Hand-over after the customer visit: palletizing robot

The customer packs bags and cartons in a dusty indoor hall and stacks them by hand. They want a palletizing robot arm with a fork gripper, on its own floor stand. Other packers have the same need, so plan for 300 a year.

**Work**
- Payload is 250 kg at the tool flange, gripper included, at 3.15 m reach. Each pick is up to 60 kg of goods.
- A pick measures up to 900 mm wide, 600 mm deep along the tines, and 120 to 330 mm high.
- Stations stand all round the robot. Pallet centres are 2 m from its turning axis, and the fork must work with its underside anywhere from 150 mm to 1.9 m above the floor.
- It makes 300 picks an hour with a quarter turn between pick and pallet, two shifts a day, for ten years.
- Goods stay level throughout. Arm and load must hold their place when the power fails.

**Fits**
- The pick-up table has rollers at 110 mm pitch, with 60 mm free between them and 70 mm free depth below the goods. The tines enter along the rollers.
- The tool flange follows ISO 9409-1-160-11-M12, because they will hang other grippers on it later.
- The hall supplies 400 V three-phase and air at 6 bar. Our usual control cabinet stands beside the robot.
- The stand may cover 2.1 × 1.1 m of floor and can be anchored. Robot, stand and gripper together may weigh 2,700 kg.

**Price**
Middle of the market: it competes on running reliably, but buyers do compare offers.

**Who makes it**
A machinery builder with medium-sized machine tools, a welding and sheet-metal shop, and assembly and paint. Outside it can call on foundries, forges, moulders, extruders, gear cutters, grinders, heat treaters, spring makers, electronics assemblers and the catalogue trade.

The designer's answer:

**Reach, height and the load on the shoulder**

The goods may weigh 60 kg, so the gripper may weigh 190 kg at most. Goods 330 mm high need clamps above and tines below, which puts the tines' underside 775 mm under the flange. Two shifts at 300 picks an hour make 300 × 16 × 250 = 1.2 million cycles a year, 12 million in ten years. Every repeated stress must therefore stay below its endurance limit.

A gantry needs legs outside the pallets, and the stand may cover only 2.1 × 1.1 m. I take an arm with four driven axes: waist, lower arm, upper arm and tool. The arms are 1,280 and 1,350 mm long, the shoulder is 300 mm ahead of the waist axis, and the tool axis 260 mm ahead of the wrist pivot. I never open the elbow beyond 160°. The arms then span √(1280² + 1350² + 2 × 1280 × 1350 × cos 20°) = 2,590 mm, and 2,590 + 300 + 260 = 3,150 mm.

A drive in the elbow would be simplest, but the shoulder would then carry the load at its full distance. With 95 kg for the wrist that is 345 × 9.81 × 2.59 = 8.8 kN m. I put the third drive at the shoulder too, on a 500 mm crank with a rod parallel to the lower arm. The shoulder then sees the same load over the lower arm only: 345 × 9.81 × 1.28 = 4.3 kN m. The price is rod force. At 160° the crank's lever is 500 × sin 20° = 171 mm, and about 5.1 kN m at the elbow becomes 30 kN. The rod is 90 × 60 × 6 tube, about 1,590 mm². A range of 45 kN in motion gives 28 MPa at its welds, where I allow 33 for full penetration.

With the arms' own weight I estimate 9.3 kN m on axis 2. A counterweight 0.7 m behind the shoulder that took 5 kN m of it would weigh 5,000 / (9.81 × 0.7) = 730 kg and break the mass limit. Two nested springs in one cylinder do it instead. At 85° lean they are compressed 336 and 324 mm at 46.6 and 25.4 N/mm, so they pull 24 kN on a lever of 246 mm: 5.9 kN m. Over the whole range I estimate that at most 4.3 kN m is left for the motor.

**Keeping the goods level**

A powered wrist pivot would add about 40 kg at the wrist, 0.53 kN m on axis 3, which has only 0.6 to spare, and level would depend on control. Two rods and a link at the elbow hold the wrist level without power. The pin's place matters: straight above the wrist pivot, its lever would vanish when the upper arm points down. I set it 295 ahead and 235 above, so the lever is 120 mm at −20° and 138 mm at 120°. Load and wrist at 260 mm, plus goods 0.46 m off the tool axis, give 1.15 kN m and 9.6 kN in the rod. I allow a range of 20 kN in motion. The 35 × 8 tube has 679 mm², hence 29 MPa against 37 for a weld right through.

**Four drives, two motor sizes**

Axes 1 to 3 share one 30 N m motor, 75 at peak. Its air gap is 110 × 100 mm, so the shear is 2 × 30 / (π × 0.11² × 0.1) = 15.8 kPa, near what a closed motor bears for long. Cycloidal reducers take the shock loads and carry the joints on their own main bearings.

- Axes 2 and 3: 30 × 192.75 × 0.8 = 4.63 kN m rated, 11.6 at peak. They hold 4.3 and, with four counterweights on the crank, about 4.0. Both reducers are rated 4.9.
- Axis 1: a 25:135 gear pair and a hollow 37.34:1 reducer give 4.84 kN m, 12.1 at peak. The inertia at 2.5 m is about 3,000 kg m². Reaching 95°/s in 0.6 s takes 8.3 kN m.
- Axis 4: 9 × 81 × 0.8 = 583 N m, 1,750 at peak. Gripper and goods are about 80 kg m², and 240°/s in 0.4 s takes 840.

On axes 2 and 3 each brake holds 48 × 192.75 = 9.25 kN m. That is just short of the 9.3 estimated for axis 2 without its springs, so the arms are pinned whenever these are out. If only the outer spring breaks, the inner one still takes 25.4 × 324 × 0.246 = 2.0 kN m, which leaves the brake 7.3.

The waist must turn a half turn each way, which a fixed stop can't allow. A pin in the base tips 15° to either side when the frame's lug meets it. Polyurethane dampers stand 2° beyond the ranges of axes 2 and 3.

**Castings and the stand**

Base, frame, arms, crank, link and wrist are ductile iron, sand-cast. At 300 a year the patterns pay. A welded arm would need the same boring and would have weld toes that bear only about 30 MPa. The arms are hollow, with 10 and 11 mm walls, 1.5° draft and 2 to 4 mm of stock on machined faces. A broken link or arm drops the load, so even inspected castings should keep a margin of 1.5. The lower arm's front wall is doubled inside round both its windows, where the waist's jerks twist it. At the lower one a single wall would leave an estimated 1.3; doubled, the section modulus there rises from about 615 to 740 cm³, and the margin to 1.3 × 740 / 615 = 1.56. The link would also have only 1.3 at its rear boss with a 36 mm web and an 88 mm boss. At 40 and 96 mm it bears at least (40 / 36)² = 1.23 times as much, which makes 1.6. The upper arm is 1,850 mm between its end pivots, so it is line-bored in a jig rather than on a mill. The elbow runs on two preloaded taper roller bearings, and a ground spacer sets the preload.

On the floor, the arm would lift the fork's underside to about 1.27 m with the tool axis 2.46 m out. The stand adds 900 mm. It is sawn S235 tube, MIG-welded. Its tail lengthens the leg base from 905 to 1,675 mm, which nearly halves the anchors' pull for a given moment fore and aft. Milling so large a weldment would need a large machine. Four shims under the base, each ground to suit the measured top, do the same.

**The gripper: every kilogram comes off the goods**

Ten tines at 110 mm pitch slide under the goods. A fixed stripper holds the goods back as the tines withdraw by 700 mm, and two clamps press from above. At 5 bar, the clamps' cylinders and the goods would put 1.39 kN m on the tine heels, even without the clamps' weight. A narrow pick on three tines of 25 × 50 × 3 tube would then cause 1,390,000 / (3 × 4,660) = 99 MPa there, and I estimate 70 at the feet of posts with 4 mm walls, while a weld toe bears about 30.

So the clamps have a regulator of their own for pressing, set to 1 bar. With their own weight they press with 2 × (196 + 96) = 584 N, and the heels carry 60 × 9.81 × 0.406 + 584 × 0.58 = 578 N m. The tines are 40 × 50 × 3 tube with W = 6,650 mm³: 11 MPa for a 900 mm pick, which rests on eight of them, and 29 on three. The posts have 5 mm walls and 17% more section modulus, so their feet come to 70 × 578 / 1,390 / 1.17 = 25 MPa.

A turn at full speed, 2.5 m out, pulls at 60 kg of goods with up to 60 × √(6.9² + 6.9²) = 585 N. If friction is 0.3 on the tines and 0.5 under the clamps' rubber facings, 0.3 × (589 + 584) + 0.5 × 584 = 644 N holds them; that is to be tested with the customer's bags and cartons. If the power fails in such a turn, the brake and the gears' friction stop the waist with up to 48 × 37.34 × 135 / 25 / 0.8 = 12,100 N m. That is 12,100 / 3,000 × 2.5 = 10.1 m/s², which pulls with up to 60 × √(10.1² + 6.9²) = 734 N, so the goods may slide. Pressing harder loads the tines' heels, so the two have to be worked out together.

A solid 25 × 25 bar would halve the drop onto the pallet, but ten of them add 9 kg and leave only 53 for the goods. The gripper comes to 188 kg.

The fork runs on two size 25 rails. Rails and carriages are bedded in 2 mm of epoxy while a jig holds them true, so the welded frame needs no milling. The fork's cylinder, of 50 mm bore, pushes with up to 990 N, with the hall's 6 bar regulated down to 5. Vacuum cups on the clamps steady the top of the goods.

**Lines, assembly and service**

Six lines rise through a 98 mm bore in the waist. Three go to the motors on the frame; the other three run inside the arms, with slack at each joint. A swivel round the tool disc passes air, 24 V and the field bus, so the conduit never winds up.

The stand is welded and shimmed first, then come base, waist, arms with their reducers, wrist, levelling rods, balancer and gripper. Motors come off from outside with the reducers in place. Two threads in the balancer's cap take long screws that hold the springs down while it is hung on or removed. A motor takes its brake with it, and without the springs the brake doesn't quite hold the leaning, fully loaded arm. So before motor 2, motor 3 or the balancer is loosened, the lower arm is driven upright and the upper one level, without goods, and a 20 mm pin through each cheek locks them. The upper arm's pin bears at most 4.0 / 0.208 = 19 kN across a gap of 13 mm. That bends it with about 440 MPa, which quenched and tempered 42CrMo4 bears; a 12 mm pin would do to set the zeros, but would give way here. Both pins come with the robot as tools; the model's parts list doesn't have them.

**Check against the brief**

- 250 kg at 3.15 m: the reach is met, the load isn't shown. Motor 2 gives 4.63 kN m rated against an estimated 4.3, and a thicker upper arm adds to that. The holding torques have to be worked out from the final masses and tested, and stiffer springs or a stronger motor chosen if they exceed 4.63.
- 60 kg of goods: met, 62 kg.
- Goods' size: met. The tines span 1,030 mm and carry 688 mm ahead of the stripper; heights from 100 to 378 mm fit.
- Fork underside from 150 mm to 1.9 m: met. With the load turned inward, the tool axis stands at 2.46 m and the fork still reaches 2.17 m. At 150 mm, axes 2 and 3 stand at 63° and 56°, within their 85° and 120°.
- All-round stations: met at the pallet centres, ±180°. Behind, the stand's tail reaches 1.4 m out and 0.4 m up, and the tines' tips pass 88 mm or more beyond a pick. They may strike it at low rows on a pallet's near edge, so the tail's length has to be worked out anew with the customer's pallet sizes, and those rows tested.
- 300 picks an hour: to be tested. Turns 3.1 s, fork 2.8, clamps 2.0 and lifts 2.9 make 10.8 s, or 333 an hour.
- Ten years: missed at the tines' heels, and without reserve at the posts' feet. A 60 kg pick on three tines puts 29 MPa on the heels at rest and more in each lift, while a weld toe bears about 30. The feet have 25 at rest. The weight of goods and clamps makes 350 of the 578 N m, so a lift that starts with a third of g brings the feet to 25 × (578 + 350 / 3) / 578 = 30, and a quicker one beyond. A heel with no weld across the tine's top, which is pulled, and stronger feet have to be worked out within the gripper's last 2 kg. The waist's reducer isn't shown either: 24 million quarter turns load it with up to 8.3 kN m, and it is rated 4.9. Its life has to be worked out from the maker's data, and a larger one fitted if it falls short. The rest is to be tested.
- Level goods, and holding without power: met by rods and by brakes that hold 9.25 kN m, against about 4.3 on axis 2 and 4.0 on axis 3, except in a turn at full speed, where 60 kg of goods may slide as the brake stops it. The clamps' pressure has to be worked out for this; the valves' hold on the fork and clamps is to be tested.
- Roller table: the tines fit, 40 wide and 50 deep, with 10 mm free on either side. But the underside of the beam that carries them is level with their tops, so the goods must stand within about 80 mm of the rollers' open end: to be tested at the table. If they stand further in, the beam must sit higher. Tool flange: met, with eleven M12 and a 12 mm pin on a 160 mm circle. 400 V and 6 bar: met, as the motors are wound for 400 V and the cylinders run on 5 bar.
- Floor space: met, 1.88 × 0.95 m over the foot plates.
- Mass: met. My budget is 2,240 kg; the pieces add up to about 2,440 of the 2,700 allowed, which leaves 260 for the thicker parts.
- Dust: bearings, motors and connector box are sealed, but the fork's rails lie open. Scrapers or covers have to be chosen for them. To be tested.
- Price: not costed. The parts list has to be priced for 300 a year and set against competing offers.

There are thin places, and I accept only some. The motors have almost no continuous reserve. The upper arm's fork corners and the springs at full stroke have estimated margins of only 1.3 to 1.4. The upper arm thus misses the 1.5 that a casting should keep, and must be thickened there. Which of its walls must grow, and by how much, has to be worked out, and the holding torques again with its weight. The stop pin can absorb about 8.7 kJ against 8.5 at worst. That is no margin in a runaway: at 65 mm instead of 60 it takes 8.7 × (65 / 60)³ = 11.1 kJ, but pushes 27% harder on lug and base, and its wider slot thins the base's wall beside it by 3 mm. So the margin is missed until lug and base have been worked out for the thicker pin. The upper arm may keep a small void at mid length, so first castings must be cut open. With axis 3 beyond −15°, toward −20°, the controller keeps the clamp cylinders from turning under the upper arm.

The model that follows doesn't have the fork's new heels and feet, the thicker upper arm and the thicker stop pin yet. We can't release it for building until these three, the clamps' pressure, the holding torques, the waist reducer's life, the stand's tail and the scrapers or covers of the fork's rails are settled.

design.py (build123d, millimetres) builds the pieces and their assembly, and ends with product, the parts list, where each made piece names the folder of its shop programs. Its other words: bodies: what moves as one, the first standing still; joins: how the copies of a body hold; joints: a tree, each at 0 in the pose drawn; stops: copies that meet at the end of a range; loops: pins that close a linkage; couples: gears, screws, belts and cables; followers: pushed along until they touch; springs: their two ends; cables: drawn only; order: each copy with the way it comes from, and how far; show: about six seconds of the product at work; stands: false if it is held, hung or bolted down; mounted: what a wall, door or bench holds; pushed: stays until it is moved on; yearly: how many are made in a year; spec: the ratings, loads, sizes and flows of such a product; drives: what moves each axis; tools: tool points with their payload; unit: two parts of one bought reducer or screw. Part 1 of 5:

FILE: design.py
"""Four-axis palletizing robot, 250 kg and 3.15 m, with a fork gripper, on a welded pedestal."""

import math
from functools import cache
from typing import NamedTuple

from build123d import *


# The arm's own frame: x forward, y to its left, z up from the base face.
PEDESTAL_H = 900
SHOULDER_X, SHOULDER_Z = 300, 815
LOWER_L, UPPER_L, CRANK_L = 1280, 1350, 500
TOOL_X, TOOL_DROP = 260, 250
REAR_PIN = (-320, 170)  # lower levelling rod, from axis 2 and from the elbow
FRONT_PIN = (295, 235)  # upper levelling rod, from the elbow and from the wrist pivot
REAR_PIN_Y, LINK_PIN_Y, WRIST_PIN_Y = -365, -240, -180
TRUNNION, ANCHOR, BALANCER_Y = (20, 1095), (25, 245), 318  # on the lower arm; from axis 2
A1, A2, A3, A4 = -3, 23, 35, -4
RANGES = {1: (-180, 180), 2: (-42, 85), 3: (-20, 120), 4: (-300, 300)}

IRON, MILD, STEEL, ALLOY, ALUMINIUM = "ductile iron", "mild steel S235", "structural steel S355", "alloy steel 42CrMo4", "aluminium 6061-T6"
WHITE, CREAM, GREEN, BRIGHT, RUBBER, AIR, CELLULAR = "#f4f4ee paint", "#f1e6b4 paint", "#0c2a20 plastic", "steel", "black rubber", "#2a7fc8 plastic", "#ece6d2 plastic"

# Shop allowances
DRAFT, STOCK, LEAD = 1.5, 4, 1
SNUG, TIGHT, FIRM, PRESS, SHRINK = 0.01, 0.02, 0.03, 0.05, 0.08  # interference of a ball bearing, a roller bearing, a shaft in its lug, a press fit and a shrink fit
FLOAT, SLIP, PLAY = 0.02, 0.04, 0.1  # play of a floating bearing ring, a pilot and a running fit
SKIM = 2  # spot-faced into a casting
# Beside a spigot a dowel only clocks: its head is a diamond, with two lands across the line to the spigot's axis
DIAMOND_LAND, DIAMOND_PLAY, DIAMOND_WIDTH, DIAMOND_TIGHT = 1.5, 0.06, 0.7, 0.015  # the width is a share of the diameter; the shank is m6
# No machine takes the pedestal, the gripper frame or the fork whole. So the base stands on four shims that are ground to suit the welded top,
# and a jig holds the fork's rails and carriages true while their beds of epoxy set
SHIM_T, BED_T, BED_LIP = 5, 2, 3
POINT = 118
PITCH = {3: 0.5, 4: 0.7, 5: 0.8, 6: 1, 8: 1.25, 10: 1.5, 12: 1.75, 16: 2, 20: 2.5, 24: 3}
CLEAR = {3: 3.4, 4: 4.5, 5: 5.5, 6: 6.6, 8: 9, 10: 11, 12: 13.5, 16: 17.5, 20: 22, 24: 26}
HEAD = {3: 5.5, 4: 7, 5: 8.5, 6: 10, 8: 13, 10: 16, 12: 18, 16: 24, 20: 30, 24: 36}
HEX_KEY = {3: 2.5, 4: 3, 5: 4, 6: 5, 8: 6, 10: 8, 12: 10, 16: 14, 20: 17, 24: 19}
TOOLING = 9  # holes by which a casting is screwed to its fixture
# The iron is GJS-500-7, and its patterns get fillets of R 5 in the inside corners that are drawn sharp
# Shafts and pins of 42CrMo4 come from quenched and tempered bar. Screws on the reducers and the tool flange are class 12.9, in zinc flake to ISO 10683.
# Screws without a locking nut, the shaft nuts and the piston are set with thread lock.

# Pedestal; x runs back from the waist axis
PED_HALF, POST, TOP_T, TOP_BEAM_H, SILL_Z, SILL_H, FOOT_T = 425, 100, 25, 80, 250, 150, 12
POST_XS, TAIL_LEG_X, BRACE = (-375, 80, 530), 1300, 80
RIB_W = 40  # the ribs that cross under the top plate are narrow, to pass between the waist reducer's screws

# Base
FOOT_R, FOOT_H, BARREL_R, BASE_H, BASE_WALL = 410, 76, 262, 225, 18
BOX_X, BOX_HALF, BOX_H = -722, 170, 190  # connector box
BULKHEAD_X, BULKHEAD_T, BULKHEAD_GLAND_T, HARNESS_Z = -400, 20, 15, 70  # the wall that closes the connector box, and the height at which the lines pass it
BASE_PARTING, BASE_BOLT_R, BASE_BOLT_Z, BASE_BOLT_ANGLES = 2, 370, 55, (38, 52, 128, 142, 218, 232, 308, 322)
SYNC_Y, COVER_T, TOP_OPENING, REAR_OPENING = 296, 3, (130, 122), (122, 50)  # half sizes of the box's openings
FOAM_T, FOAM_GAP, SPACER_D, SPACER_HOLE = 8, 5, 10, 9.6  # the box's lids lie on raw cast faces: thick foam follows them, and grips a spacer at each screw that sets its squeeze
BOARD_T, STANDOFF_D, STANDOFF_L = 1.6, 5.4, 12
MEASURING_BOARD, BRAKE_BOARD = (150, 100), (150, 50)
BOARD_PLUGS = {"Measuring board": {"J1": (-64, 0), "J2": (0, -42), "J3": (68, 0)},
               "Brake board": {"J1": (-50, 14), "J2": (10, 14), **{f"J{k + 3}": (-48 + 32 * k, -16) for k in range(4)}}}

# Waist gearing
MODULE, PINION_TEETH, WHEEL_TEETH, BACKLASH = 2.5, 25, 135, 0.15
WAIST_RATIO, ARM_RATIO, TOOL_RATIO, EFFICIENCY = 37.34, 192.75, 81, 0.8
WAIST_MOTOR_ANGLE, DECK_Z, RING_Z, HAT_Z, WHEEL_Z, WHEEL_W = 115, 482, 365, 442, 412, 24
CARRIER_D, CARRIER_Z, CASE_D, CASE_PILOT, CASE_FLANGE_Z, CASE_TOP, CASE_PCD = 400, 220, 570, 490, 315, 392, 535
TUBE_D, SLEEVE_D, SUMP_D = 110, 150, 236

# Frame and arm drives
CHEEK_IN, CHEEK_SEAT, CHEEK_OUT, CHEEK_R, CHEEK_TOP = 235, 275, 335, 240, 965
PLATE_Z, PLATE_T = 431, 46
GEAR_D, GEAR_PILOT, GEAR_PCD, GEAR_FLANGE, OUTPUT_D, OUTPUT_PCD, OUTPUT_Y = 325, 284, 305, 310, 250, 196, 220
COVER_FLOOR, COVER_FLANGE, COVER_FACE = 340, 349, 370

# End stops
OVERRUN = 2  # degrees from the end of a range to its damper
STOP_R, STOP_Y, STOP_LUG, AXIS_DAMPER = 200, 180, 55, (80, 80, 50)
STOPS = {1: (169, 324), -1: (194, 144)}  # the dampers' faces, forward from upright, for the low and the high end of axis 2 (left cheek) and of axis 3 (right cheek)
FOLD, FOLD_Y, ARM_DAMPER = 19, -74, (80, 60, 40)  # two dampers on the lower arm's back are met when the parallelogram is this near to flat
FOLD_PAD_HALF, FOLD_WALL, FOLD_RIM = 46, 13, 10  # their pads are cored from inside, to freeze with the wall
STOP_PIN_X, STOP_PIN_Z, STOP_PIN_D, STOP_PIN_TOP, STOP_PIN_LEAN = -335, 140, 60, 400, 15  # axis 1: the pin tips over, so that the waist turns a half turn each way
STOP_PAD_Z, WAIST_RIB_Z, WAIST_RIB_W = 222, 378, 40  # the rib that ties the frame's lug to its ring passes over the calibration plate
WAIST_LUG_XS, WAIST_LUG_Z, WAIST_LUG_W = (312, 380), 345, 24  # the lug's flanks lie along the leaning pin, and reach so low that it can't slip under as it bends
ZERO_D, ARM_PIN_D, ZERO_R = 12, 20, 208  # an arm pin goes through a cheek into its arm when the axis is at 0, and holds the arm while a motor or the balancer is off

# Lower arm: height, back, front, half width, corner radius
LOWER_ROWS = [(-70, -95, 100, 104, 30), (50, -112, 186, 112, 34), (190, -84, 208, 114, 36), (380, -60, 200, 113, 36), (580, -56, 180, 110, 36),
              (780, -53, 156, 105, 34), (980, -50, 138, 100, 32), (1150, -54, 130, 97, 30), (1290, -60, 72, 94, 28)]
HUB_RELIEF = (-95, 40)  # x of the floor and half width of the notch in the hub's back, into which the parallel rod swings at full reach
FEED_ANGLE, FEED_R = 190, 107  # a flat inside the hub, clear of its screws, is the way by which the riser feeds the notch's corner and the journal's ring
# Side views of the iron that doubles the front wall inside, to lead the arm's twist round the upper and the lower window
WINDOW_BACKINGS = ([(135, 940), (135, 1230), (104, 1230), (112, 1040)], [(164, 40), (215, 40), (215, 340), (187, 190)])
LOWER_WALL, HUB_R, HUB_RIGHT, HEAD_R, HEAD_HALF, BOSS_R, BOSS_HALF, TRUNNION_R = 11, 150, -160, 100, 100, 62, 126, 78

# Upper arm: distance from the elbow, underside, top, half width, corner radius
UPPER_ROWS = [(-500, -48, 52, 86, 20), (-340, -18, 128, 108, 26), (-170, 8, 212, 140, 34), (0, 28, 252, 156, 38), (170, 38, 244, 154, 38), (340, 42, 222, 130, 36),
              (510, 32, 198, 100, 34), (680, 10, 174, 89, 32), (850, -14, 146, 79, 30), (1020, -38, 112, 72, 28), (1190, -52, 76, 68, 26), (1350, -52, 52, 65, 22)]
UPPER_WALL, LUG_R, LUG_IN, LUG_OUT, TIP_R, TIP_HALF, TAIL_R, TAIL_IN, TAIL_OUT = 10, 100, 106, 162, 66, 70, 62, 52, 92
UPPER_SLOTS = [(565, 106, -7), (195, 152, -6)]  # middle and slope of the oval windows
SLOT_L, SLOT_W = 210, 58

# Crank, link and wrist
CRANK_OUT, CRANK_IN, CRANK_HUB_R, JOURNAL_D, JOURNAL_SHANK, WEIGHT_T = -225, -170, 140, 120, 90, 60
WEIGHT_STUDS, STUD_L = [(-640, -25), (-780, 5), (-790, -85)], 350
CRANK_RIB, CRANK_RIB_W, CRANK_BOSS_R = -122, 90, 53
LINK_IN, LINK_OUT, LINK_MID, LINK_WEB, LINK_HUB_R = -215, -330, -270, 40, 78
EAR_IN, EAR_WALL, POT_R, POT_Z, POT_TOP, MAST_X, MAST_T = 76, 104, 126, -140, -92, 392, 8
WRIST_WALLS = {1: EAR_WALL, -1: 120}  # their outer faces; the right one is thicker, since the levelling rod bends and twists it
WRIST_SEAT, WRIST_DECK, DISC_D, DISC_T, DISC_PCD, DISC_RECESS, DISC_PIN = -167, -102, 200, 35, 160, 100, 12

# Balancer; z runs up its axis from the trunnion
CAN_D, CAN_BORE, CAN_TOP, CAN_FLOOR, CAN_END, CAN_BOSS = 210, 186, 130, -545, -575, 186
PULL_ROD_D, PULL_ROD_BORE, GUIDE_D, GUIDE_END, PISTON_Z, PISTON_T = 70, 48, 45, -285, 70, 30
SPIGOT, SLEEVE_L, SLEEVE_OD, WIPER_W, GUIDE_RING_W = 8, 105, 92, 7, 25  # spigots centre the springs; sleeves guide the inner one and keep it off the rod
# Outside, wire, active coils, free length and the height of its seat on the piston. They are silicon-chromium steel, pre-set and shot-peened, wound in opposite
SPRINGS = {"Outer": (180, 22, 12.5, 735, PISTON_Z), "Inner": (128, 16, 18, 715, PISTON_Z - SPIGOT)}

# Gripper; z up from the tool flange, x toward the fork
ADAPTER_T, DECK_T, BEAM, BEAM_TOP = 15, 10, 50, -25
BEAM_Y, SIDE_Y, NOSE_X, REAR_X = 260, 510, 745, -775
CROSS_XS, OUTRIGGER_XS = (370, 150, -110, -260, -450), (-110, -450)
RAIL_X, RAIL_L, RAIL_W, RAIL_PITCH, BLOCK_XS, BLOCK_H = -480, 1180, 23, 60, (440, 590), 40
STRIP_W, STRIP_T, CARRIAGE_T, BLOCK_L, BLOCK_W = 32, 8, 8, 84, 48
FORK_X, FORK_W, FORK_HALF, FORK_TOP, TINE_Z, FORK_STROKE = 645, 80, 520, -105, -725, 700
TINES, TINE_PITCH, TINE_TIP, TINE_W, TINE_H = 10, 110, -140, 40, 50
RAM_Z, RAM_D = -110, 65
STRIPPER_X, STRIPPER_TOP, STRIPPER_END = -135, -400, -715
CLAMP_X, CLAMP_Y, CLAMP_L, CLAMP_W, CLAMP_Z, TRAY_T, FACING_T, CLAMP_STROKE = -610, 280, 640, 470, -320, 4, 5, 300
PRESSER_X, PRESSER_Y, PRESSER_W, PRESSER_T = -635, 332, 220, 78
HANGER_T, HANGER_FRONT, HANGER_END, HOSE_MAST_H, FOOT_GUSSET_H = 6, -640, -280, 85, 120
CONDUIT_H, SENSOR_X, END_T, GUSSET_T, GUSSET_RIM, CARRIAGE_W, TUBE_CAP_T, LOOP_T = 42, -145, 10, 6, 15, 70, 3, 8
# A swivel round the tool disc passes air, 24 V and the field bus to the gripper
SWIVEL_BORE, SWIVEL_MID, SWIVEL_D, SWIVEL_FOOT, SWIVEL_Z, SWIVEL_TOP = 204, 236, 300, -8, 8, 52
# The tool adapter centres its inner ring and the deck. Its outer ring floats under the arm: only a shoulder screw, in a radial slot, ties the two
DECK_PILOT, TORQUE_ARM_Z, TORQUE_ARM_T, DRIVE_R, DRIVE_ANGLE, DRIVE_PIN, DRIVE_SLOT = 70, SWIVEL_TOP + 3, 6, 140, -45, (8, 12), (8.3, 14)
CONDUIT_END, CONDUIT_THREAD, TOOL_ZERO = (255, 115), 50, (140, 100)  # a pin goes through the torque arm into the deck when axis 4 is at 0
CUPS = [(-760, 440), (-865, 440), (-760, 345), (-865, 345), (-565, 130), (-785, 130)]


class Motor(NamedTuple):
    """A servo motor; z runs back from its mounting face. inside."""
    name: str
    torque: tuple  # rated, peak
    side: float
    rim: float
    pilot: float
    bolt: tuple  # thread, offset in x and y
    notch: float
    tie: tuple
    flange: float
    bore: float
    stack: tuple  # the stator's iron, from and to
    wall: tuple  # the middle wall, from and to
    room: float
    end: float
    nose: tuple  # diameter, length
    key: tuple  # width, height, length
    front: tuple  # bearing: bore, outside, width
    rear: tuple
    rotor: tuple  # bore, outside
    brake: tuple  # bore, outside, length
    shrink: float  # of the housing on the stator, which stays tight to 150 C
    socket: tuple  # thread, body, length


MAIN = Motor("Main", (30, 75), 176, 236, 130, (12, 72), 17, (48, 70), 20, 155, (39, 139), (154, 176), 140, 241, (35, 70), (10, 8, 45), (40, 80, 18), (30, 62, 16), (45, 110), (28, 116, 36),
             0.2, (25, 46, 60))
SMALL = Motor("Wrist", (9, 27), 130, 172, 95, (8, 52), 13, (36, 51), 16, 110, (38, 94), (110, 130), 104, 192, (22, 48), (6, 6, 28), (25, 52, 15), (20, 47, 14), (30, 62), (18, 86, 28),
              0.15, (20, 23, 35))
LID_T, GASKET_T, SQUEEZE, WAVE_T, STATOR_SLOT, BRAKE_KEY = 4, 3, 0.4, 2, 3, (6, 6, 18)
RESOLVER, RESOLVER_WASHER = (12, 52, 18), (18, 2)  # its rotor slides onto the shaft, and a screw and washer clamp it against the shoulder
BRAKE_PILOT, RESOLVER_PILOT = 3, 2  # depth of the recesses that centre the brake in the housing and the resolver in the brake


class RodEnd(NamedTuple):
    """A rod's eye on an overhung pin; z runs out from the face that carries the pin. inside."""
    name: str
    shank: float
    depth: float
    fit: float
    bearing: tuple
    nut: tuple  # outside, width
    eye: float
    width: float
    neck: tuple  # width, length
    screw: int


LIGHT = RodEnd("Levelling", 40, 56, PRESS, (30, 62, 25), (45, 7), 96, 44, (44, 85), 5)
HEAVY = RodEnd("Parallel", 60, 66, SHRINK, (50, 90, 28), (70, 11), 130, 70, (100, 110), 6)
EYE_GAP, CAP_T, NUT_PITCH = 8, 8, 1.5
ROOT_FACE = 1.5  # the rods' tubes are bevelled to this, and MIG welded through to their eyes
LOCK_Z, LOCK_W, LOCK_DEPTH = 14, 11, 1.5  # the groove near a pin's inner end, in which a set screw stands
PIVOT_BEARING, ELBOW_BEARING, JOURNAL_BEARING, WHEEL_BEARING = (50, 80, 20), (80, 125, 29), (JOURNAL_D, 180, 46), (SLEEVE_D, 190, 20)
INPUT_BEARING, JOURNAL_FLOAT = (130, 165, 18), 3
PIVOT_D, PIVOT_CAP_D, PIVOT_CAP_H, ELBOW_D, WRIST_PIVOT_SEAT = 60, 116, 16, 100, 64  # the seats are wider than the seal tracks that go through them
ELBOW_SEATS, ELBOW_NUT, TAIL_SEATS, TAIL_NUT = (78, 105), (75, 98, 13), (48, HEAVY.shank), (45, 65, 10)  # bores of the left and the right lug; the nut's thread, outside and width
TRUNNION_D, BEARING_DEPTH = ELBOW_BEARING[0], ELBOW_BEARING[2] + 14  # the trunnion and the link have the elbow's bearing and seal
TRUNNION_SHANK, TRUNNION_DEPTH = 105, 88  # shrunk in with 39 MPa, which the springs' 24 kN swing by 18

# Harness
LINES, LINE_H, HOLDER_H, CLIP_REACH = {-20: 12, 0: 9, 20: 12}, 14, 28, 20  # place and diameter of the three lines along the arms
RISERS, RISER_R, GLAND_H = {0: 9, 60: 12, 120: 14, 180: 14, 240: 14, 300: 12}, 26, 30  # angle and diameter of the six lines in the waist


# ---------------------------------------------------------------- frames of the links
HERE, LEFT, RIGHT, BELOW, AHEAD, BEHIND = Location(), Rot(-90, 0, 0), Rot(90, 0, 0), Rot(180, 0, 0), Rot(0, 90, 0), Rot(0, -90, 0)
BASE = Pos(0, 0, PEDESTAL_H) * Rot(0, 0, 180)
WAIST = BASE * Rot(0, 0, A1)
AXIS_2 = Pos(SHOULDER_X, 0, SHOULDER_Z)
SHOULDER = WAIST * AXIS_2
LOWER = SHOULDER * Rot(0, A2, 0)
CRANK = SHOULDER * Rot(0, A3, 0)
ELBOW = LOWER * Pos(0, 0, LOWER_L) * Rot(0, -A2, 0)
UPPER = ELBOW * Rot(0, A3, 0)
WRIST = UPPER * Pos(UPPER_L, 0, 0) * Rot(0, -A3, 0)
TOOL = WRIST * Pos(TOOL_X, 0, -TOOL_DROP) * Rot(0, 0, A4)


def polar(r, angle):
    return r * math.cos(math.radians(angle)), r * math.sin(math.radians(angle))


def beside(spot, y):
    """The place at a spot (x, z) of the side view, y to the left."""
    return Pos(spot[0], y, spot[1])


def balancer_span(a2):
    """From the anchor on the frame to the trunnion, with axis 2 at that angle."""
    return (Rot(0, a2, 0) * beside(TRUNNION, 0)).position - beside(ANCHOR, 0).position


BALANCER_L = balancer_span(A2).length
BALANCER = LOWER * beside(TRUNNION, BALANCER_Y) * Rot(0, math.degrees(math.atan2(balancer_span(A2).X, balancer_span(A2).Z)) - A2, 0)
WAIST_MOTOR = Pos(*polar(MODULE * (PINION_TEETH + WHEEL_TEETH) / 2, WAIST_MOTOR_ANGLE), DECK_Z)


# ---------------------------------------------------------------- sketches and features
def circle_of(count, pcd, start=0):
    return [polar(pcd / 2, start + 360 * k / count) for k in range(count)]


def corners(x, y):
    return [(x, y), (-x, y), (-x, -y), (x, -y)]


def shifted(spots, by):
    return [(x + by[0], y + by[1]) for x, y in spots]


def belt(*wheels):
    """The outline laid anticlockwise round circles (x, y, r); a negative r is a hollow, 0 a sharp corner."""
    spans = []
    for (x0, y0, r0), (x1, y1, r1) in zip(wheels, wheels[1:] + wheels[:1]):
        angle = math.atan2(y1 - y0, x1 - x0) - math.acos((r0 - r1) / math.hypot(x1 - x0, y1 - y0))
        out = Vector(math.cos(angle), math.sin(angle))
        spans.append((Vector(x0, y0) + out * r0, Vector(x1, y1) + out * r1))
    with BuildSketch() as sketch:
        with BuildLine():
            for (start, end), (onward, _) in zip(spans, spans[1:] + spans[:1]):
                Line(start, end)
                if (onward - end).length > 1e-6:
                    TangentArc(end, onward, tangent=end - start)
        make_face()
    return sketch.sketch


def disc(d, x=0, y=0):
    with BuildSketch() as sketch, Locations((x, y)):
        Circle(d / 2)
    return sketch.sketch


def panel(x0, x1, y0, y1, r=0):
    return belt((x0 + r, y0 + r, r), (x1 - r, y0 + r, r), (x1 - r, y1 - r, r), (x0 + r, y1 - r, r))


def polygon(points):
    with BuildSketch() as sketch:
        Polygon(*points, align=None)
    return sketch.sketch


def prism(sketch, z0, z1, at=HERE, mode=Mode.ADD):
    extrude(at * Pos(0, 0, z0) * sketch, z1 - z0, mode=mode)


def block(x0, x1, y0, y1, z0, z1, mode=Mode.ADD):
    prism(panel(x0, x1, y0, y1), z0, z1, mode=mode)


def drafted(sketch, height, edge=0):
    """A body with draft on the sketch, up or down, its far edge rounded."""
    with BuildPart() as body:
        extrude(sketch, abs(height), taper=DRAFT)
        if edge:
            fillet(body.faces().sort_by(Axis.Z)[-1].edges(), edge)
        if height < 0:
            mirror(about=Plane.XY, mode=Mode.REPLACE)
    return body.part


def slab(sketch, y0, y1, parting=0, edge=0, mode=Mode.ADD):
    """A side view (x, z), drawn with draft from the parting to y0 and to y1."""
    halves = [drafted(sketch, parting - y, edge) for y in (y0, y1) if y != parting]
    with BuildPart() as body:
        add(halves)
    add(Pos(0, parting, 0) * RIGHT * body.part, mode=mode)


def revolved(profile):
    """Points (diameter, z) turned about the z axis."""
    with BuildPart() as body:
        revolve(Plane.XZ * polygon([(d / 2, z) for d, z in profile]), Axis.Z)
    return body.part


def spin(profile, at=HERE, mode=Mode.ADD):
    add(at * revolved(profile), mode=mode)


def stepped(z, *steps, edge=LEAD, bore=False):
    """Points (diameter, z) of a shaft or bore from z through steps (diameter, end), with its outer corners chamfered."""
    sign, points = (1 if bore else -1), []
    sizes = [sign * math.inf, *(d for d, _ in steps), sign * math.inf]
    for (d, end), before, after in zip(steps, sizes, sizes[2:]):
        first, last = (edge if sign * (other - d) > 3 * edge else 0 for other in (before, after))
        points += [(d + sign * 2 * first, z)] * bool(first) + [(d, z + first), (d, end - last)] + [(d + sign * 2 * last, end)] * bool(last)
        z = end
    return points


class Turned(NamedTuple):
    outside: list
    inside: list = []
    grooves: tuple = ()  # root diameter, from, to
    threads: tuple = ()  # diameter, pitch, from, to
    fillets: tuple = ()  # diameter, shoulder, radius
    reliefs: tuple = ()  # diameter, from, to; they run out in ramps


def relief_profile(root, z0, z1):
    return [(root + 2, z0), (root, z0 + 4), (root, z1 - 4), (root + 2, z1)]


def turn(shape):
    spin(shape.outside + (shape.inside[::-1] or [(0, shape.outside[-1][1]), (0, shape.outside[0][1])]))
    for root, z0, z1 in shape.grooves:
        spin([(root, z0), (root + 12, z0), (root + 12, z1), (root, z1)], mode=Mode.SUBTRACT)
    for root, z0, z1 in shape.reliefs:
        spin(relief_profile(root, z0, z1), mode=Mode.SUBTRACT)
    for d, z, r in shape.fillets:
        fillet([edge for edge in edges().filter_by(GeomType.CIRCLE) if math.dist((2 * edge.radius, edge.arc_center.Z), (d, z)) < 0.001], r)


def ring(bore, outside, z0, z1, at=HERE, mode=Mode.ADD):
    spin([(bore, z0), (outside, z0), (outside, z1), (bore, z1)], at, mode)


class Holes(NamedTuple):
    """Like holes in one face, whose z points out of the metal. A tapped hole's depth is its thread's."""
    face: Location
    spots: list
    d: float
    depth: float
    kind: str = "drill"  # or tap, ream, hone
    through: bool = True
    sunk: tuple = ()  # counterbore: diameter, depth
    fine: float = 0

    @property
    def pitch(self):
        return self.fine or PITCH[self.d]

    @property
    def core(self):
        return {"drill": self.d, "ream": self.d - (0.2 if self.d <= 13 else 0.5), "hone": self.d - 0.5}.get(self.kind) or round(self.d - self.pitch + 0.01, 1)

    @property
    def drilled(self):
        """Depth of the drill's full diameter."""
        return self.depth + (1 if self.through else 3 * self.pitch if self.kind == "tap" else 0)

    @property
    def tip(self):
        return self.drilled + self.core / 2 / math.tan(math.radians(POINT / 2))

    @property
    def places(self):
        return [self.face * Pos(x, y, -self.sunk[1] if self.sunk else 0) for x, y in self.spots]


def drill(*patterns):
    cutters = []
    for holes in patterns:
        mouth = [(0, 6), (holes.sunk[0], 6), (holes.sunk[0], -holes.sunk[1]), (holes.d, -holes.sunk[1])] if holes.sunk else [(0, 6), (holes.d, 6)]
        if holes.kind == "hone":
            mouth = [(0, 6), (holes.d + 2 * LEAD, 6), (holes.d + 2 * LEAD, 0), (holes.d, -LEAD)]
        if holes.through:
            floor = [(holes.d, -holes.drilled), (0, -holes.drilled)]
        else:
            floor = [(holes.d, -holes.depth)] * (holes.kind != "drill") + [(holes.core, -holes.depth)] * (holes.kind == "tap") + [(holes.core, -holes.drilled), (0, -holes.tip)]
        cutter = revolved(mouth + floor)
        cutters += [holes.face * Pos(x, y) * cutter for x, y in holes.spots]
    add(cutters, mode=Mode.SUBTRACT)


class Seat(NamedTuple):
    """A faced boss with a stepped bore (diameter, depth) and a lead-in; z points out of the metal. honed: so many of its steps."""
    face: Location
    spot: float
    steps: tuple = ()
    honed: int = 0


def bore(*seats):
    cutters = []
    for seat in seats:
        profile, top = [(0, 2 * STOCK), (seat.spot, 2 * STOCK), (seat.spot, 0)], 0
        for d, depth in seat.steps:
            profile += [(d, -top), (d, -depth)] if top else [(d + 2 * LEAD, 0), (d, -LEAD), (d, -depth)]
            top = depth
        cutters.append(seat.face * revolved(profile + [(0, -top)]))
    add(cutters, mode=Mode.SUBTRACT)


def pin_holes(seat, end, length, r, angle):
    """A pin's bore, and the thread for its set screw, which enters the boss at that radius and angle."""
    lock = seat.face * Pos(0, 0, LOCK_Z - end.depth) * Rot(0, 0, angle) * Pos(r, 0, 0) * AHEAD
    return Holes(seat.face, [(0, 0)], end.shank, length, "hone"), Holes(lock, [(0, 0)], 10, r - end.shank / 2 + 2, "tap")


def grease_holes(face, depth):
    """The thread for a nipple, and the way on from it."""
    return Holes(face, [(0, 0)], 10, 10, "tap", False, fine=1), Holes(face, [(0, 0)], 8, depth)


def damper_holes(seat):
    return Holes(seat, [(25, 0), (-25, 0)], 8, 12, "tap", False)


def radial(angle, *points):
    """Points (across, radius) of a side view, turned forward from upright about axis 2."""
    c, s = polar(1, angle)
    return [(x * c + r * s, r * c - x * s) for x, r in points]


def struck(side, end):
    """The angle, on the lower arm or the crank, of the face that meets the damper at the low (0) or the high (1) end."""
    return STOPS[side][end] - RANGES[2 if side > 0 else 3][end] - (2 * end - 1) * OVERRUN


def holder_holes(pad):
    return Holes(pad, [(0, 10), (0, -10)], 5, 14, "tap", False)


def holder_pad(holes):
    """Kept out of a limb's room, for a cable holder."""
    prism(panel(-14, 14, -36, 36, 5), -30, 0, holes.face, Mode.SUBTRACT)


def limb(rows, at, wall=0):
    """A body lofted along z through rows (z, x0, x1, half width, corner radius), with draft from y = 0; with wall, the room in it."""
    sections = []
    for z, x0, x1, half, r in rows:
        x0, x1, half, r = x0 + wall, x1 - wall, half - wall, r - wall / 2
        y = half - r
        inset = r + y * math.tan(math.radians(DRAFT + 0.5))
        sections.append(at * Pos(0, 0, z) * belt((x1, 0, 0), (x1 - inset, y, r), (x0 + inset, y, r), (x0, 0, 0), (x0 + inset, -y, r), (x1 - inset, -y, r)))
    with BuildPart() as body:
        loft(sections)
    return body.part


def tapped(*patterns):
    """The female threads of a bought part."""
    return [{"male": False, "d": h.d, "pitch": h.pitch, "from": tuple(p.position), "to": tuple((p * Pos(0, 0, -h.depth)).position)} for h in patterns for p in h.places]


def thread(d, pitch, z0, z1, male=True):
    return {"male": male, "d": d, "pitch": pitch, "from": (0, 0, z0), "to": (0, 0, z1)}


# ---------------------------------------------------------------- base
BOX_TOP, BOX_REAR = Pos(BOX_X + 177, 0, BOX_H), Pos(BOX_X, 0, BOX_H / 2) * BEHIND * Rot(0, 0, 90)
COVER_SPOTS, PLUG_PLATE_SPOTS = [(x, y) for x in (-146, 0, 146) for y in (-140, 0, 140) if x or y], [(x, y) for x in (-140, 0, 140) for y in (-68, 68)]
SYNC_FACE, SYNC_SPOTS = Pos(0, SYNC_Y, 178) * LEFT, [(-24, 0), (24, 0)]
BASE_BOLTS = Holes(Pos(0, 0, FOOT_H + 6), [polar(BASE_BOLT_R, a) for a in BASE_BOLT_ANGLES], CLEAR[24], FOOT_H + 6, sunk=(40, FOOT_H + 6 - BASE_BOLT_Z))
BASE_DOWELS = Holes(BELOW, [(0, BASE_BOLT_R), (0, -BASE_BOLT_R)], 20, 22, "ream", False)
CARRIER_BOLTS = Holes(Pos(0, 0, 182) * BELOW, circle_of(12, 320, 15), CLEAR[16], 38, sunk=(26, 3))
CARRIER_DOWEL = Holes(Pos(0, 0, CARRIER_Z), [(160, 0)], 12, 15, "ream", False)
BASE_TOOLING = [Holes(Pos(0, 0, FOOT_H + 6), [polar(BASE_BOLT_R + 15, a) for a in (0, 105, 255)], TOOLING, FOOT_H + 10), Holes(Pos(0, 0, 182) * BELOW, circle_of(6, 432), TOOLING, 48)]
BASE_VENTS = [Holes(Rot(0, 0, a) * Pos(300, 0, 160) * AHEAD, [(0, 0)], 40, 72) for a in (35, 55, -35, -55)]
BASE_COVER_HOLES = Holes(BOX_TOP, COVER_SPOTS, 6, 14, "tap", False)
BASE_PLATE_HOLES = Holes(BOX_REAR, PLUG_PLATE_SPOTS, 6, 14, "tap", False)
BASE_SYNC_HOLES = Holes(SYNC_FACE, SYNC_SPOTS, 8, 16, "tap", False)
BASE_DRAIN = Holes(CARRIER_BOLTS.face, [polar(96, -45)], 20, CARRIER_BOLTS.depth, "tap", sunk=(32, 3), fine=1.5)
BASE_EARTH = Holes(Pos(BOX_X + 80, 105, 20), [(0, 0)], 6, 20 - BASE_PARTING, "tap")
BULKHEAD = Pos(BULKHEAD_X, 0, HARNESS_Z) * BEHIND
BULKHEAD_HOLES = Holes(BULKHEAD, corners(28, 55), 6, 12, "tap", False)
STOP_SLOT, STOP_BOSS_END = STOP_PIN_D + 2, STOP_PIN_X + 67
STOP_PIVOT_HOLES = [Holes(Pos(BULKHEAD_X, 0, STOP_PIN_Z) * BEHIND, [(0, 0)], 16, STOP_PIN_X - STOP_SLOT / 2 - BULKHEAD_X, "ream"),
                    Holes(Pos(STOP_PIN_X + STOP_SLOT / 2, 0, STOP_PIN_Z) * BEHIND, [(0, 0)], 16, STOP_BOSS_END - STOP_PIN_X - STOP_SLOT / 2, "tap")]
BASE_SOLE = Seat(BELOW, 2 * FOOT_R + 8)
BASE_SEAT = Seat(Pos(0, 0, BASE_H), 2 * BARREL_R - 60, ((CARRIER_D, BASE_H - CARRIER_Z), (TUBE_D, 30), (TUBE_D - 10, 44)), 2)


def opening(half_sizes, margin=0):
    x, y = (half + margin for half in half_sizes)
    return panel(-x, x, -y, y, 20)


def box_shape():
    return Pos(0, 0, BASE_PARTING) * drafted(panel(BOX_X - 40, -200, -BOX_HALF, BOX_HALF, 12), BOX_H - BASE_PARTING, 10)


@cache
def base_outside():
    with BuildPart() as body:
        spin([(0, -STOCK), (2 * FOOT_R - 1, -STOCK), (2 * FOOT_R, BASE_PARTING), (2 * FOOT_R - 4, FOOT_H - 10), (2 * FOOT_R - 20, FOOT_H), (2 * FOOT_R - 124, FOOT_H + 6), (2 * BARREL_R + 30, 160),
              (2 * BARREL_R, 185), (2 * BARREL_R - 3, BASE_H - 5), (2 * BARREL_R - 80, BASE_H - 3), (2 * BARREL_R - 84, BASE_H + STOCK), (0, BASE_H + STOCK)])
        add(box_shape())
        add(Pos(0, 0, 90) * drafted(panel(-48, 48, 220, SYNC_Y + 10, 6), 115))
        add(Pos(0, 0, BOX_H - 10) * drafted(panel(STOP_PIN_X - 44, -245, -90, 90, 12), STOP_PAD_Z - BOX_H + 10))
        block(BOX_X - 50, BOX_X, -200, 200, 0, 200, Mode.SUBTRACT)
        block(-60, 60, SYNC_Y, SYNC_Y + 20, 150, 220, Mode.SUBTRACT)
    return body.part


@cache
def base_room():
    with BuildPart() as room:
        spin([(0, -30), (2 * FOOT_R - 150, -30), (2 * FOOT_R - 146, BASE_PARTING), (2 * FOOT_R - 150, FOOT_H - 14), (2 * BARREL_R - 6, 146), (2 * BARREL_R - 2 * BASE_WALL - 16, 182), (TUBE_D - 20, 182),
              (TUBE_D - 22, BASE_H + 30), (0, BASE_H + 30)])
        prism(panel(-BOX_HALF + 18, BOX_HALF - 18, 20, BOX_H - 20, 12), 0, 520, Pos(BOX_X + 20, 0, 0) * AHEAD * Rot(0, 0, 90))
        add(BOX_TOP * Pos(0, 0, -30) * drafted(opening(TOP_OPENING), 60))
        prism(opening(REAR_OPENING), -30, 10, BOX_REAR)
        block(BULKHEAD_X, BULKHEAD_X + BULKHEAD_T, -BOX_HALF, BOX_HALF, 0, BOX_H - 20, Mode.SUBTRACT)
        block(BULKHEAD_X, STOP_BOSS_END, -62, 62, STOP_PIN_Z - 22, BOX_H - 20, Mode.SUBTRACT)
        prism(disc(80), -BULKHEAD_T, 0, BULKHEAD)
        flank = lambda z: (STOP_PIN_D / 2 + (z - STOP_PIN_Z) * math.sin(math.radians(STOP_PIN_LEAN))) / math.cos(math.radians(STOP_PIN_LEAN))
        wall = [(flank(STOP_PIN_Z + 28), STOP_PIN_Z - 30), *[(flank(z), z) for z in (STOP_PIN_Z + 28, STOP_PAD_Z)]]
        prism(polygon(wall + [(-y, z) for y, z in wall[::-1]]), -STOP_SLOT / 2, STOP_SLOT / 2, Pos(STOP_PIN_X, 0, 0) * AHEAD * Rot(0, 0, 90))
        add(Pos(STOP_PIN_X, 0, STOP_PAD_Z) * drafted(panel(-STOP_SLOT / 2, STOP_SLOT / 2, -wall[-1][0], wall[-1][0]), 30))
    return room.part


def make_base():
    with BuildPart() as base:
        add(base_outside())
        add(base_room(), mode=Mode.SUBTRACT)
        bore(BASE_SOLE, BASE_SEAT)
        drill(BASE_BOLTS, BASE_DOWELS, CARRIER_BOLTS, CARRIER_DOWEL, *BASE_TOOLING, *BASE_VENTS, BASE_COVER_HOLES, BASE_PLATE_HOLES, BASE_SYNC_HOLES, BASE_DRAIN, BASE_EARTH,
              BULKHEAD_HOLES, *STOP_PIVOT_HOLES)
    return base.part


# ---------------------------------------------------------------- turning frame
SIDES = {1: LEFT, -1: RIGHT}
GEAR_SPOTS, OUTPUT_SPOTS = circle_of(24, GEAR_PCD, 7.5), circle_of(18, OUTPUT_PCD, 10)
CHEEK_SEATS = {side: Seat(AXIS_2 * way * Pos(0, 0, CHEEK_SEAT), GEAR_D + 11, ((GEAR_PILOT, CHEEK_SEAT - CHEEK_IN + 1),), 1) for side, way in SIDES.items()}
CHEEK_HOLES = {side: Holes(seat.face, GEAR_SPOTS, 12, CHEEK_SEAT - CHEEK_IN, "tap") for side, seat in CHEEK_SEATS.items()}
CASE_SPOTS, CASE_DOWEL, OUTPUT_DOWEL = circle_of(6, GEAR_PCD), [(0, GEAR_PCD / 2)], [(78, 0)]  # a reducer's own screws hold it while its cover is off
CHEEK_CASE_HOLES = {side: Holes(seat.face, CASE_SPOTS, 10, 23, "tap", False) for side, seat in CHEEK_SEATS.items()}
CHEEK_DOWELS = {side: Holes(seat.face, CASE_DOWEL, 10, 20, "ream", False) for side, seat in CHEEK_SEATS.items()}
STOP_IN, STOP_OUT, STOP_EDGE = STOP_R - AXIS_DAMPER[0] / 2, STOP_R + AXIS_DAMPER[0] / 2, STOP_Y - AXIS_DAMPER[1] / 2
STOP_HOLES = [damper_holes(AXIS_2 * Rot(0, angle, 0) * Pos(onward * AXIS_DAMPER[2], side * STOP_Y, STOP_R) * Rot(0, -90 * onward, 0))
              for side, angles in STOPS.items() for angle, onward in zip(angles, (-1, 1))]
ZERO_SPOTS = {side: radial(angle, (0, ZERO_R))[0] for side, angle in ((1, (struck(1, 0) + struck(1, 1)) / 2), (-1, struck(-1, 1) - 8))}
CHEEK_ZERO_HOLES = [Holes(AXIS_2 * beside(ZERO_SPOTS[side], side * y) * SIDES[side], [(0, 0)], ARM_PIN_D, y - CHEEK_IN, "ream") for side, y in ((1, CHEEK_OUT), (-1, CHEEK_SEAT + STOCK))]
ANCHOR_SEAT = Seat(AXIS_2 * beside(ANCHOR, CHEEK_SEAT) * LEFT, 100)
HORN_SEAT = Seat(AXIS_2 * beside(REAR_PIN, REAR_PIN_Y) * RIGHT, 90)
ANCHOR_HOLES, HORN_HOLES = pin_holes(ANCHOR_SEAT, HEAVY, HEAVY.depth + 4, 50, -90), pin_holes(HORN_SEAT, LIGHT, -REAR_PIN_Y - CHEEK_IN, 42, 135)
RING_SEAT = Seat(Pos(0, 0, RING_Z) * BELOW, CASE_D + 18, ((CASE_PILOT, CASE_TOP - RING_Z + 2),), 1)
RING_HOLES = Holes(RING_SEAT.face, circle_of(16, CASE_PCD, 11.25), 12, 24, "tap", False)
WHEEL_SEAT = Seat(Pos(0, 0, HAT_Z) * BELOW, 220, ((WHEEL_BEARING[1] + FLOAT, WHEEL_BEARING[2] + 1), (WHEEL_BEARING[1] - 14, WHEEL_BEARING[2] + 4), (TUBE_D + 6, 30)), 1)
TUBE_SEAT = Seat(Pos(0, 0, DECK_Z), 170, ((TUBE_D + 20, 12),), 1)
GLAND_HOLES = Holes(TUBE_SEAT.face, [(105, 0), (-105, 0)], 6, 14, "tap", False)
GLAND_SEATS = [Seat(place, 36) for place in GLAND_HOLES.places]
ZERO_MARK = Holes(Pos(0, CASE_D / 2 + 6, RING_Z + 17) * LEFT, [(0, 0)], 6, 3, through=False)  # stands over the calibration plate's notch at 0
DECK_SEAT = Seat(WAIST_MOTOR, 264, ((MAIN.pilot, 9), (80, DECK_Z - HAT_Z + 3)), 1)
DECK_HOLES = Holes(WAIST_MOTOR, corners(MAIN.bolt[1], MAIN.bolt[1]), MAIN.bolt[0], 23, "tap", False)
DECK_PLUG = Holes(Pos(0, 0, DECK_Z), [(-175, -78)], 20, DECK_Z - HAT_Z + 2, "tap", sunk=(32, 8), fine=1.5)
FRAME_HOLDER = holder_holes(Pos(215, 0, DECK_Z))
CLIP_HOLE = Holes(Pos(75, CHEEK_OUT, 468) * LEFT, [(0, 0)], 6, 11, "tap", False)
LIFTING_HOLES = Holes(Pos(SHOULDER_X + CHEEK_R + 6, 0, SHOULDER_Z + 15) * AHEAD, [(0, 290), (0, -290)], 45, 30, through=False)
FRAME_TOOLING = [Holes(Pos(0, 0, PLATE_Z + PLATE_T / 2), [(360, 170), (360, 55), (360, -45), (360, -120), (-110, -290), (-110, 290)], TOOLING, PLATE_T),
                 *[Holes(Pos(0, side * CHEEK_OUT, 0) * way, [(x, -side * z) for x, z in ((400, 545), (120, 525), (130, 925), (480, 915))], TOOLING + 1, CHEEK_OUT - CHEEK_IN - 1)
                   for side, way in SIDES.items()],
                 Holes(Pos(0, -CHEEK_SEAT - STOCK, 0) * RIGHT, [(20, 900)], TOOLING, CHEEK_SEAT + STOCK - CHEEK_IN)]


def cheek_outline():
    return belt((45, PLATE_Z - 8, 0), (362, PLATE_Z + 52, 60), (SHOULDER_X + 5, SHOULDER_Z, CHEEK_R))


def horn_outline(side):
    x, z = SHOULDER_X, SHOULDER_Z
    if side > 0:
        return belt((x - 110, z + 160, 20), (x + 130, z + 160, 20), *[(x + ANCHOR[0] + dx, z + ANCHOR[1] + 22, 36) for dx in (26, -26)])
    return belt((x - 190, z - 60, 30), (x - 20, z + 200, 30), (x + REAR_PIN[0], z + REAR_PIN[1], 52))


def stop_lugs(side):
    """Behind the dampers of a cheek; the crank's two stand back to back on one lug."""
    edge = lambda end, more: shifted(radial(STOPS[side][end], *[((2 * end - 1) * (AXIS_DAMPER[2] + more), r) for r in (STOP_IN, STOP_OUT)]), (SHOULDER_X, SHOULDER_Z))
    pairs = [(edge(0, STOP_LUG), edge(0, 0)), (edge(1, 0), edge(1, STOP_LUG))] if side > 0 else [(edge(1, 0), edge(0, 0))]
    return [polygon(second + first[::-1]) for first, second in pairs]


@cache
def frame_outside():
    with BuildPart() as rim:
        with BuildSketch() as lower_part:
            add(cheek_outline())
            add(panel(0, 600, CHEEK_TOP, 1100), mode=Mode.SUBTRACT)
            fillet(lower_part.vertices().group_by(Axis.Y)[-1], 30)
        add(drafted(lower_part.sketch, CHEEK_OUT - CHEEK_IN, 14))
    with BuildPart() as body:
        prism(belt((335, -263, 70), (335, 263, 70), (-110, 263, 70), (-20, 0, 300), (-110, -263, 70)), PLATE_Z - PLATE_T / 2 - 1, PLATE_Z + PLATE_T / 2 + 1)
        fillet(body.edges().filter_by(Axis.Z, reverse=True), 20)
        with BuildPart(mode=Mode.INTERSECT):
            slab(panel(-400, 520, PLATE_Z - PLATE_T / 2, PLATE_Z + PLATE_T / 2), -360, 360)
        spin([(0, RING_Z - STOCK), (CASE_D + 10, RING_Z - STOCK), (CASE_D + 14, 396), (CASE_D + 56, 422), (CASE_D, 440), (CASE_D - 40, 470), (CASE_D - 60, DECK_Z - 6), (0, DECK_Z - 2)])
        for d, spot in ((160, (0, 0)), *((28, spot) for spot in GLAND_HOLES.spots)):
            prism(disc(d, *spot), HAT_Z, DECK_Z + STOCK)
        prism(panel(-92, 92, -92, 92, 14), -45, STOCK, WAIST_MOTOR)
        prism(panel(-14, 14, -36, 36, 5), -12, 0, FRAME_HOLDER.face)
        flank = [(WAIST_LUG_W / 2 + (z - WAIST_LUG_Z) * math.tan(math.radians(STOP_PIN_LEAN)), z) for z in (WAIST_LUG_Z, PLATE_Z)]
        prism(polygon(flank + [(-y, z) for y, z in flank[::-1]]), *WAIST_LUG_XS, AHEAD * Rot(0, 0, 90))
        block(CASE_D / 2, WAIST_LUG_XS[0], -WAIST_RIB_W / 2, WAIST_RIB_W / 2, WAIST_RIB_Z, PLATE_Z)
        for side in SIDES:
            for outline in (cheek_outline(), horn_outline(side)):
                slab(outline, side * CHEEK_IN, side * (CHEEK_SEAT + STOCK), side * CHEEK_IN)
            add(RIGHT * Pos(0, 0, CHEEK_IN) * rim.part if side < 0 else mirror(RIGHT * Pos(0, 0, CHEEK_IN) * rim.part, Plane.XZ, mode=Mode.PRIVATE))
            spin([(0, STOCK), (GEAR_D + 15, STOCK), (GEAR_D + 20, 70), (0, 70)], CHEEK_SEATS[side].face, Mode.SUBTRACT)
            prism(panel(-104, 104, -30, 30), STOCK, 70, CHEEK_SEATS[side].face * Pos(0, -side * 130, 0), Mode.SUBTRACT)  # no feather edge where the recess breaks out
            for lug in stop_lugs(side):
                prism(lug, -side * STOP_EDGE, -side * CHEEK_IN, RIGHT)
        spin([(0, -95), (88, -95), (80, STOCK), (0, STOCK)], HORN_SEAT.face)
        spin([(0, -ANCHOR_HOLES[0].depth), (98, -ANCHOR_HOLES[0].depth), (102, -30), (0, -30)], ANCHOR_SEAT.face)
    return body.part


@cache
def frame_room():
    with BuildPart() as room:
        spin([(0, RING_Z - 40), (CASE_PILOT - 8, RING_Z - 40), (CASE_PILOT - 12, HAT_Z - 4), (CASE_PILOT - 20, HAT_Z), (214, HAT_Z), (208, HAT_Z - STOCK), (180, HAT_Z - STOCK),
              (178, HAT_Z + 15), (TUBE_D - 4, HAT_Z + 15), (TUBE_D - 4, DECK_Z + 30), (0, DECK_Z + 30)])
        for side, way in SIDES.items():
            prism(disc(GEAR_PILOT - 2 * STOCK), CHEEK_IN - 10, CHEEK_SEAT + 10, AXIS_2 * way)
            hollow = belt((88, 478, 16), (384, 478, 16), (474, 680, 12), (SHOULDER_X, SHOULDER_Z, -192), (98, 700, 12))
            backing = disc(150, 425, 650) if side > 0 else disc(130, 340, 610)  # the wall is thicker behind the lower stop lug
            prism(hollow - backing, -side * 253, -side * 317, RIGHT)
            prism(hollow, -side * CHEEK_SEAT, -side * 317, RIGHT)
            prism(belt((240, 505, 28), (340, 505, 28)), -side * (CHEEK_IN - 10), -side * (CHEEK_OUT + 10), RIGHT)
    return room.part

def make_frame():
    with BuildPart() as frame:
        add(frame_outside())
        add(frame_room(), mode=Mode.SUBTRACT)
        bore(*CHEEK_SEATS.values(), ANCHOR_SEAT, HORN_SEAT, RING_SEAT, WHEEL_SEAT, TUBE_SEAT, DECK_SEAT, *GLAND_SEATS)
        drill(*CHEEK_HOLES.values(), *CHEEK_CASE_HOLES.values(), *CHEEK_DOWELS.values(), *STOP_HOLES, *CHEEK_ZERO_HOLES, RING_HOLES, DECK_HOLES, DECK_PLUG, LIFTING_HOLES,
              *FRAME_TOOLING, *ANCHOR_HOLES, *HORN_HOLES, GLAND_HOLES, ZERO_MARK, FRAME_HOLDER, CLIP_HOLE)
    return frame.part


# ---------------------------------------------------------------- lower arm
def pivot_seat(face, relief):
    """For a taper roller bearing that goes in from outside, behind a cap or a seal."""
    return Seat(face, 2 * BOSS_R + 8, ((PIVOT_BEARING[1] - TIGHT, PIVOT_BEARING[2] + 10), (72, relief)), 1)


def cap_holes(seat):
    return Holes(seat.face, circle_of(4, PIVOT_CAP_D - 18, 45), 6, 13, "tap", False)


HUB_SEAT = Seat(Pos(0, -CRANK_OUT, 0) * LEFT, 2 * HUB_R, ((OUTPUT_D, -CRANK_OUT - OUTPUT_Y),), 1)
HUB_HOLES = Holes(Pos(0, OUTPUT_Y, 0) * LEFT, OUTPUT_SPOTS, 16, 40, "tap")
HUB_DOWEL = Holes(HUB_HOLES.face, OUTPUT_DOWEL, 12, 25, "ream", False)
# The reducers fix the arm and the crank sideways, so the bearing between them floats in its seat.
JOURNAL_SEAT = Seat(Pos(0, HUB_RIGHT, 0) * RIGHT, 2 * HUB_R + 4, ((JOURNAL_BEARING[1] + FLOAT, JOURNAL_BEARING[2] + 4 + JOURNAL_FLOAT),), 1)
HEAD_SEATS = {side: Seat(Pos(0, side * HEAD_HALF, LOWER_L) * way, 2 * HEAD_R + 8, ((ELBOW_BEARING[1] - TIGHT, BEARING_DEPTH),), 1) for side, way in SIDES.items()}
TRUNNION_SEATS = {1: Seat(beside(TRUNNION, BOSS_HALF) * LEFT, 2 * TRUNNION_R + 4, ((ELBOW_BEARING[1] - TIGHT, BEARING_DEPTH), (ELBOW_BEARING[1] - 12, BEARING_DEPTH + 4)), 1),
                  -1: pivot_seat(beside(TRUNNION, -BOSS_HALF) * RIGHT, 42)}
LOWER_HOLDERS = [holder_holes(Pos(HUB_R + 2, 0, -40) * AHEAD), holder_holes(Pos(82, 0, 1084) * AHEAD)]  # under the lower window, and behind the upper one
ELBOW_GREASE = grease_holes(Pos(1 - HEAD_R, 45, LOWER_L) * BEHIND, HEAD_R - ELBOW_BEARING[1] / 2 + 8)
FINGER_Y = STOP_Y + AXIS_DAMPER[1] / 2
LOWER_ZERO_HOLE = Holes(beside(ZERO_SPOTS[1], FINGER_Y) * LEFT, [(0, 0)], ARM_PIN_D, 20, "ream", False)
FOLD_Z, FOLD_X = polar(CRANK_L, FOLD)
FOLD_SEATS = [(round(r + ARM_DAMPER[2] - FOLD_X) - 2, round(z)) for r, z in ((CRANK_BOSS_R, FOLD_Z), (TAIL_R - 2, LOWER_L - FOLD_Z))]  # for the crank's pin boss and for the upper arm's tail
FOLD_HOLES = [damper_holes(Pos(x, 0, z) * Rot(0, 0, DRAFT) * Pos(0, FOLD_Y, 0) * BEHIND)._replace(depth=FOLD_WALL, through=True) for x, z in FOLD_SEATS]
FOLD_EDGE = FOLD_Y - ARM_DAMPER[1] / 2
TRUNNION_CAP_HOLES = cap_holes(TRUNNION_SEATS[-1])
LOWER_TOOLING = [Holes(Pos(0, side * 116, 0) * way, [(60, -side * z) for z in (260, 860)], TOOLING, 30) for side, way in SIDES.items()]


@cache
def lower_arm_outside():
    with BuildPart() as body:
        add(limb(LOWER_ROWS, HERE))
        slab(disc(2 * HUB_R), HUB_RIGHT - STOCK, STOCK - CRANK_OUT)
        slab(disc(2 * HEAD_R, 0, LOWER_L), -HEAD_HALF - STOCK, HEAD_HALF + STOCK)
        slab(disc(2 * BOSS_R + 4, *TRUNNION), -BOSS_HALF - STOCK, BOSS_HALF + STOCK)
        slab(disc(2 * TRUNNION_R, *TRUNNION), 0, BOSS_HALF + STOCK)
        slab(polygon(radial(struck(1, 1), (0, 100), (0, STOP_OUT)) + radial(struck(1, 0), (0, STOP_OUT), (0, 100))), 0, FINGER_Y)
        for x, z in FOLD_SEATS:
            slab(panel(x, 0, z - FOLD_PAD_HALF, z + FOLD_PAD_HALF, 5), FOLD_EDGE, FOLD_RIM)
        slab(panel(110, HUB_R + 6, -58, -22, 4), -38, 38)
    return body.part


@cache
def lower_arm_room():
    with BuildPart() as room:
        add(limb(LOWER_ROWS[1:], HERE, LOWER_WALL))
        slab(disc(2 * HEAD_R - 32, 0, LOWER_L), -120, 120, mode=Mode.SUBTRACT)
        block(-150, 200, -120, 120, LOWER_L - 62, LOWER_L + 50, Mode.SUBTRACT)
        slab(belt((*TRUNNION, 54), (-80, TRUNNION[1], 54)), -120, 120, mode=Mode.SUBTRACT)
        prism(disc(2 * TRUNNION_R - 8, *TRUNNION), -120, -66, RIGHT, Mode.SUBTRACT)
        holder_pad(LOWER_HOLDERS[1])
        for backing in WINDOW_BACKINGS:
            prism(polygon(backing), -120, 120, RIGHT, Mode.SUBTRACT)
        for x, z in FOLD_SEATS:
            slab(panel(x + FOLD_WALL, 0, z - FOLD_PAD_HALF + FOLD_RIM, z + FOLD_PAD_HALF - FOLD_RIM, 4), FOLD_EDGE + FOLD_WALL, 0)
        spin([(0, HUB_RIGHT - 40), (168, HUB_RIGHT - 40), (170, -109), (160, -105), (160, -96), (240, -94), (2 * HUB_R - 44, -80), (2 * HUB_R - 48, 170), (2 * HUB_R - 66, 180),
              (130, 180), (126, 265), (0, 265)], LEFT)
        x, half = HUB_RELIEF
        block(-HUB_R, x + 18, -half - 20, half + 20, -125, 190, Mode.SUBTRACT)
        prism(polygon(radial(FEED_ANGLE, (-HUB_R, FEED_R), (HUB_R, FEED_R), (0, 2 * HUB_R))), -190, 100, RIGHT, Mode.SUBTRACT)
        slab(panel(-STOP_OUT - 20, x, -STOP_OUT, 170, 10), -half, half, edge=6)
        slab(panel(HUB_R + 1, HUB_R + 45, -66, 20, 5), -46, 46)
        block(HUB_R - 2, HUB_R + 2, -38, 38, -58, -22, Mode.SUBTRACT)
        slab(belt((110, 20, 26), (235, 30, 26), (245, 100, 26), (110, 100, 26)), -66, 66, edge=20)
        slab(belt((104, 1085, 18), (175, 1085, 18), (175, 1160, 18), (104, 1160, 18)), -56, 56, edge=14)
        slab(disc(ELBOW_BEARING[1] - 12, 0, LOWER_L), -HEAD_HALF - 35, HEAD_HALF + 35)
        spin([(0, -BOSS_HALF - 30), (63, -BOSS_HALF - 30), (66, -80), (TRUNNION_D + 6, -78), (TRUNNION_D + 6, BOSS_HALF - BEARING_DEPTH + STOCK),
              (ELBOW_BEARING[1] - 2 * STOCK, BOSS_HALF - BEARING_DEPTH + STOCK), (ELBOW_BEARING[1] - 12, BOSS_HALF + 30), (0, BOSS_HALF + 30)], beside(TRUNNION, 0) * LEFT)
    return room.part


def make_lower_arm():
    with BuildPart() as arm:
        add(lower_arm_outside())
        add(lower_arm_room(), mode=Mode.SUBTRACT)
        bore(HUB_SEAT, JOURNAL_SEAT, *HEAD_SEATS.values(), *TRUNNION_SEATS.values())
        drill(HUB_HOLES, HUB_DOWEL, TRUNNION_CAP_HOLES, *LOWER_HOLDERS, *FOLD_HOLES, *ELBOW_GREASE, LOWER_ZERO_HOLE, *LOWER_TOOLING)
    return arm.part


# ---------------------------------------------------------------- upper arm
ALONG_ARM = Location(Plane(origin=(0, 0, 0), x_dir=(0, 0, 1), z_dir=(1, 0, 0)))
# Place, the inner and the outer face of its lugs, and the bores on the left and the right
UPPER_PIVOTS = ((0, LUG_IN, LUG_OUT, *ELBOW_SEATS), (UPPER_L, 26, TIP_HALF, WRIST_PIVOT_SEAT, WRIST_PIVOT_SEAT), (-CRANK_L, TAIL_IN, TAIL_OUT, *TAIL_SEATS))
UPPER_SEATS = {side: [Seat(Pos(x, side * (outer - SKIM), 0) * way, bores[side < 0] + 22, ((bores[side < 0], outer - SKIM - inner + 1),), 1) for x, inner, outer, *bores in UPPER_PIVOTS]
               for side, way in SIDES.items()}
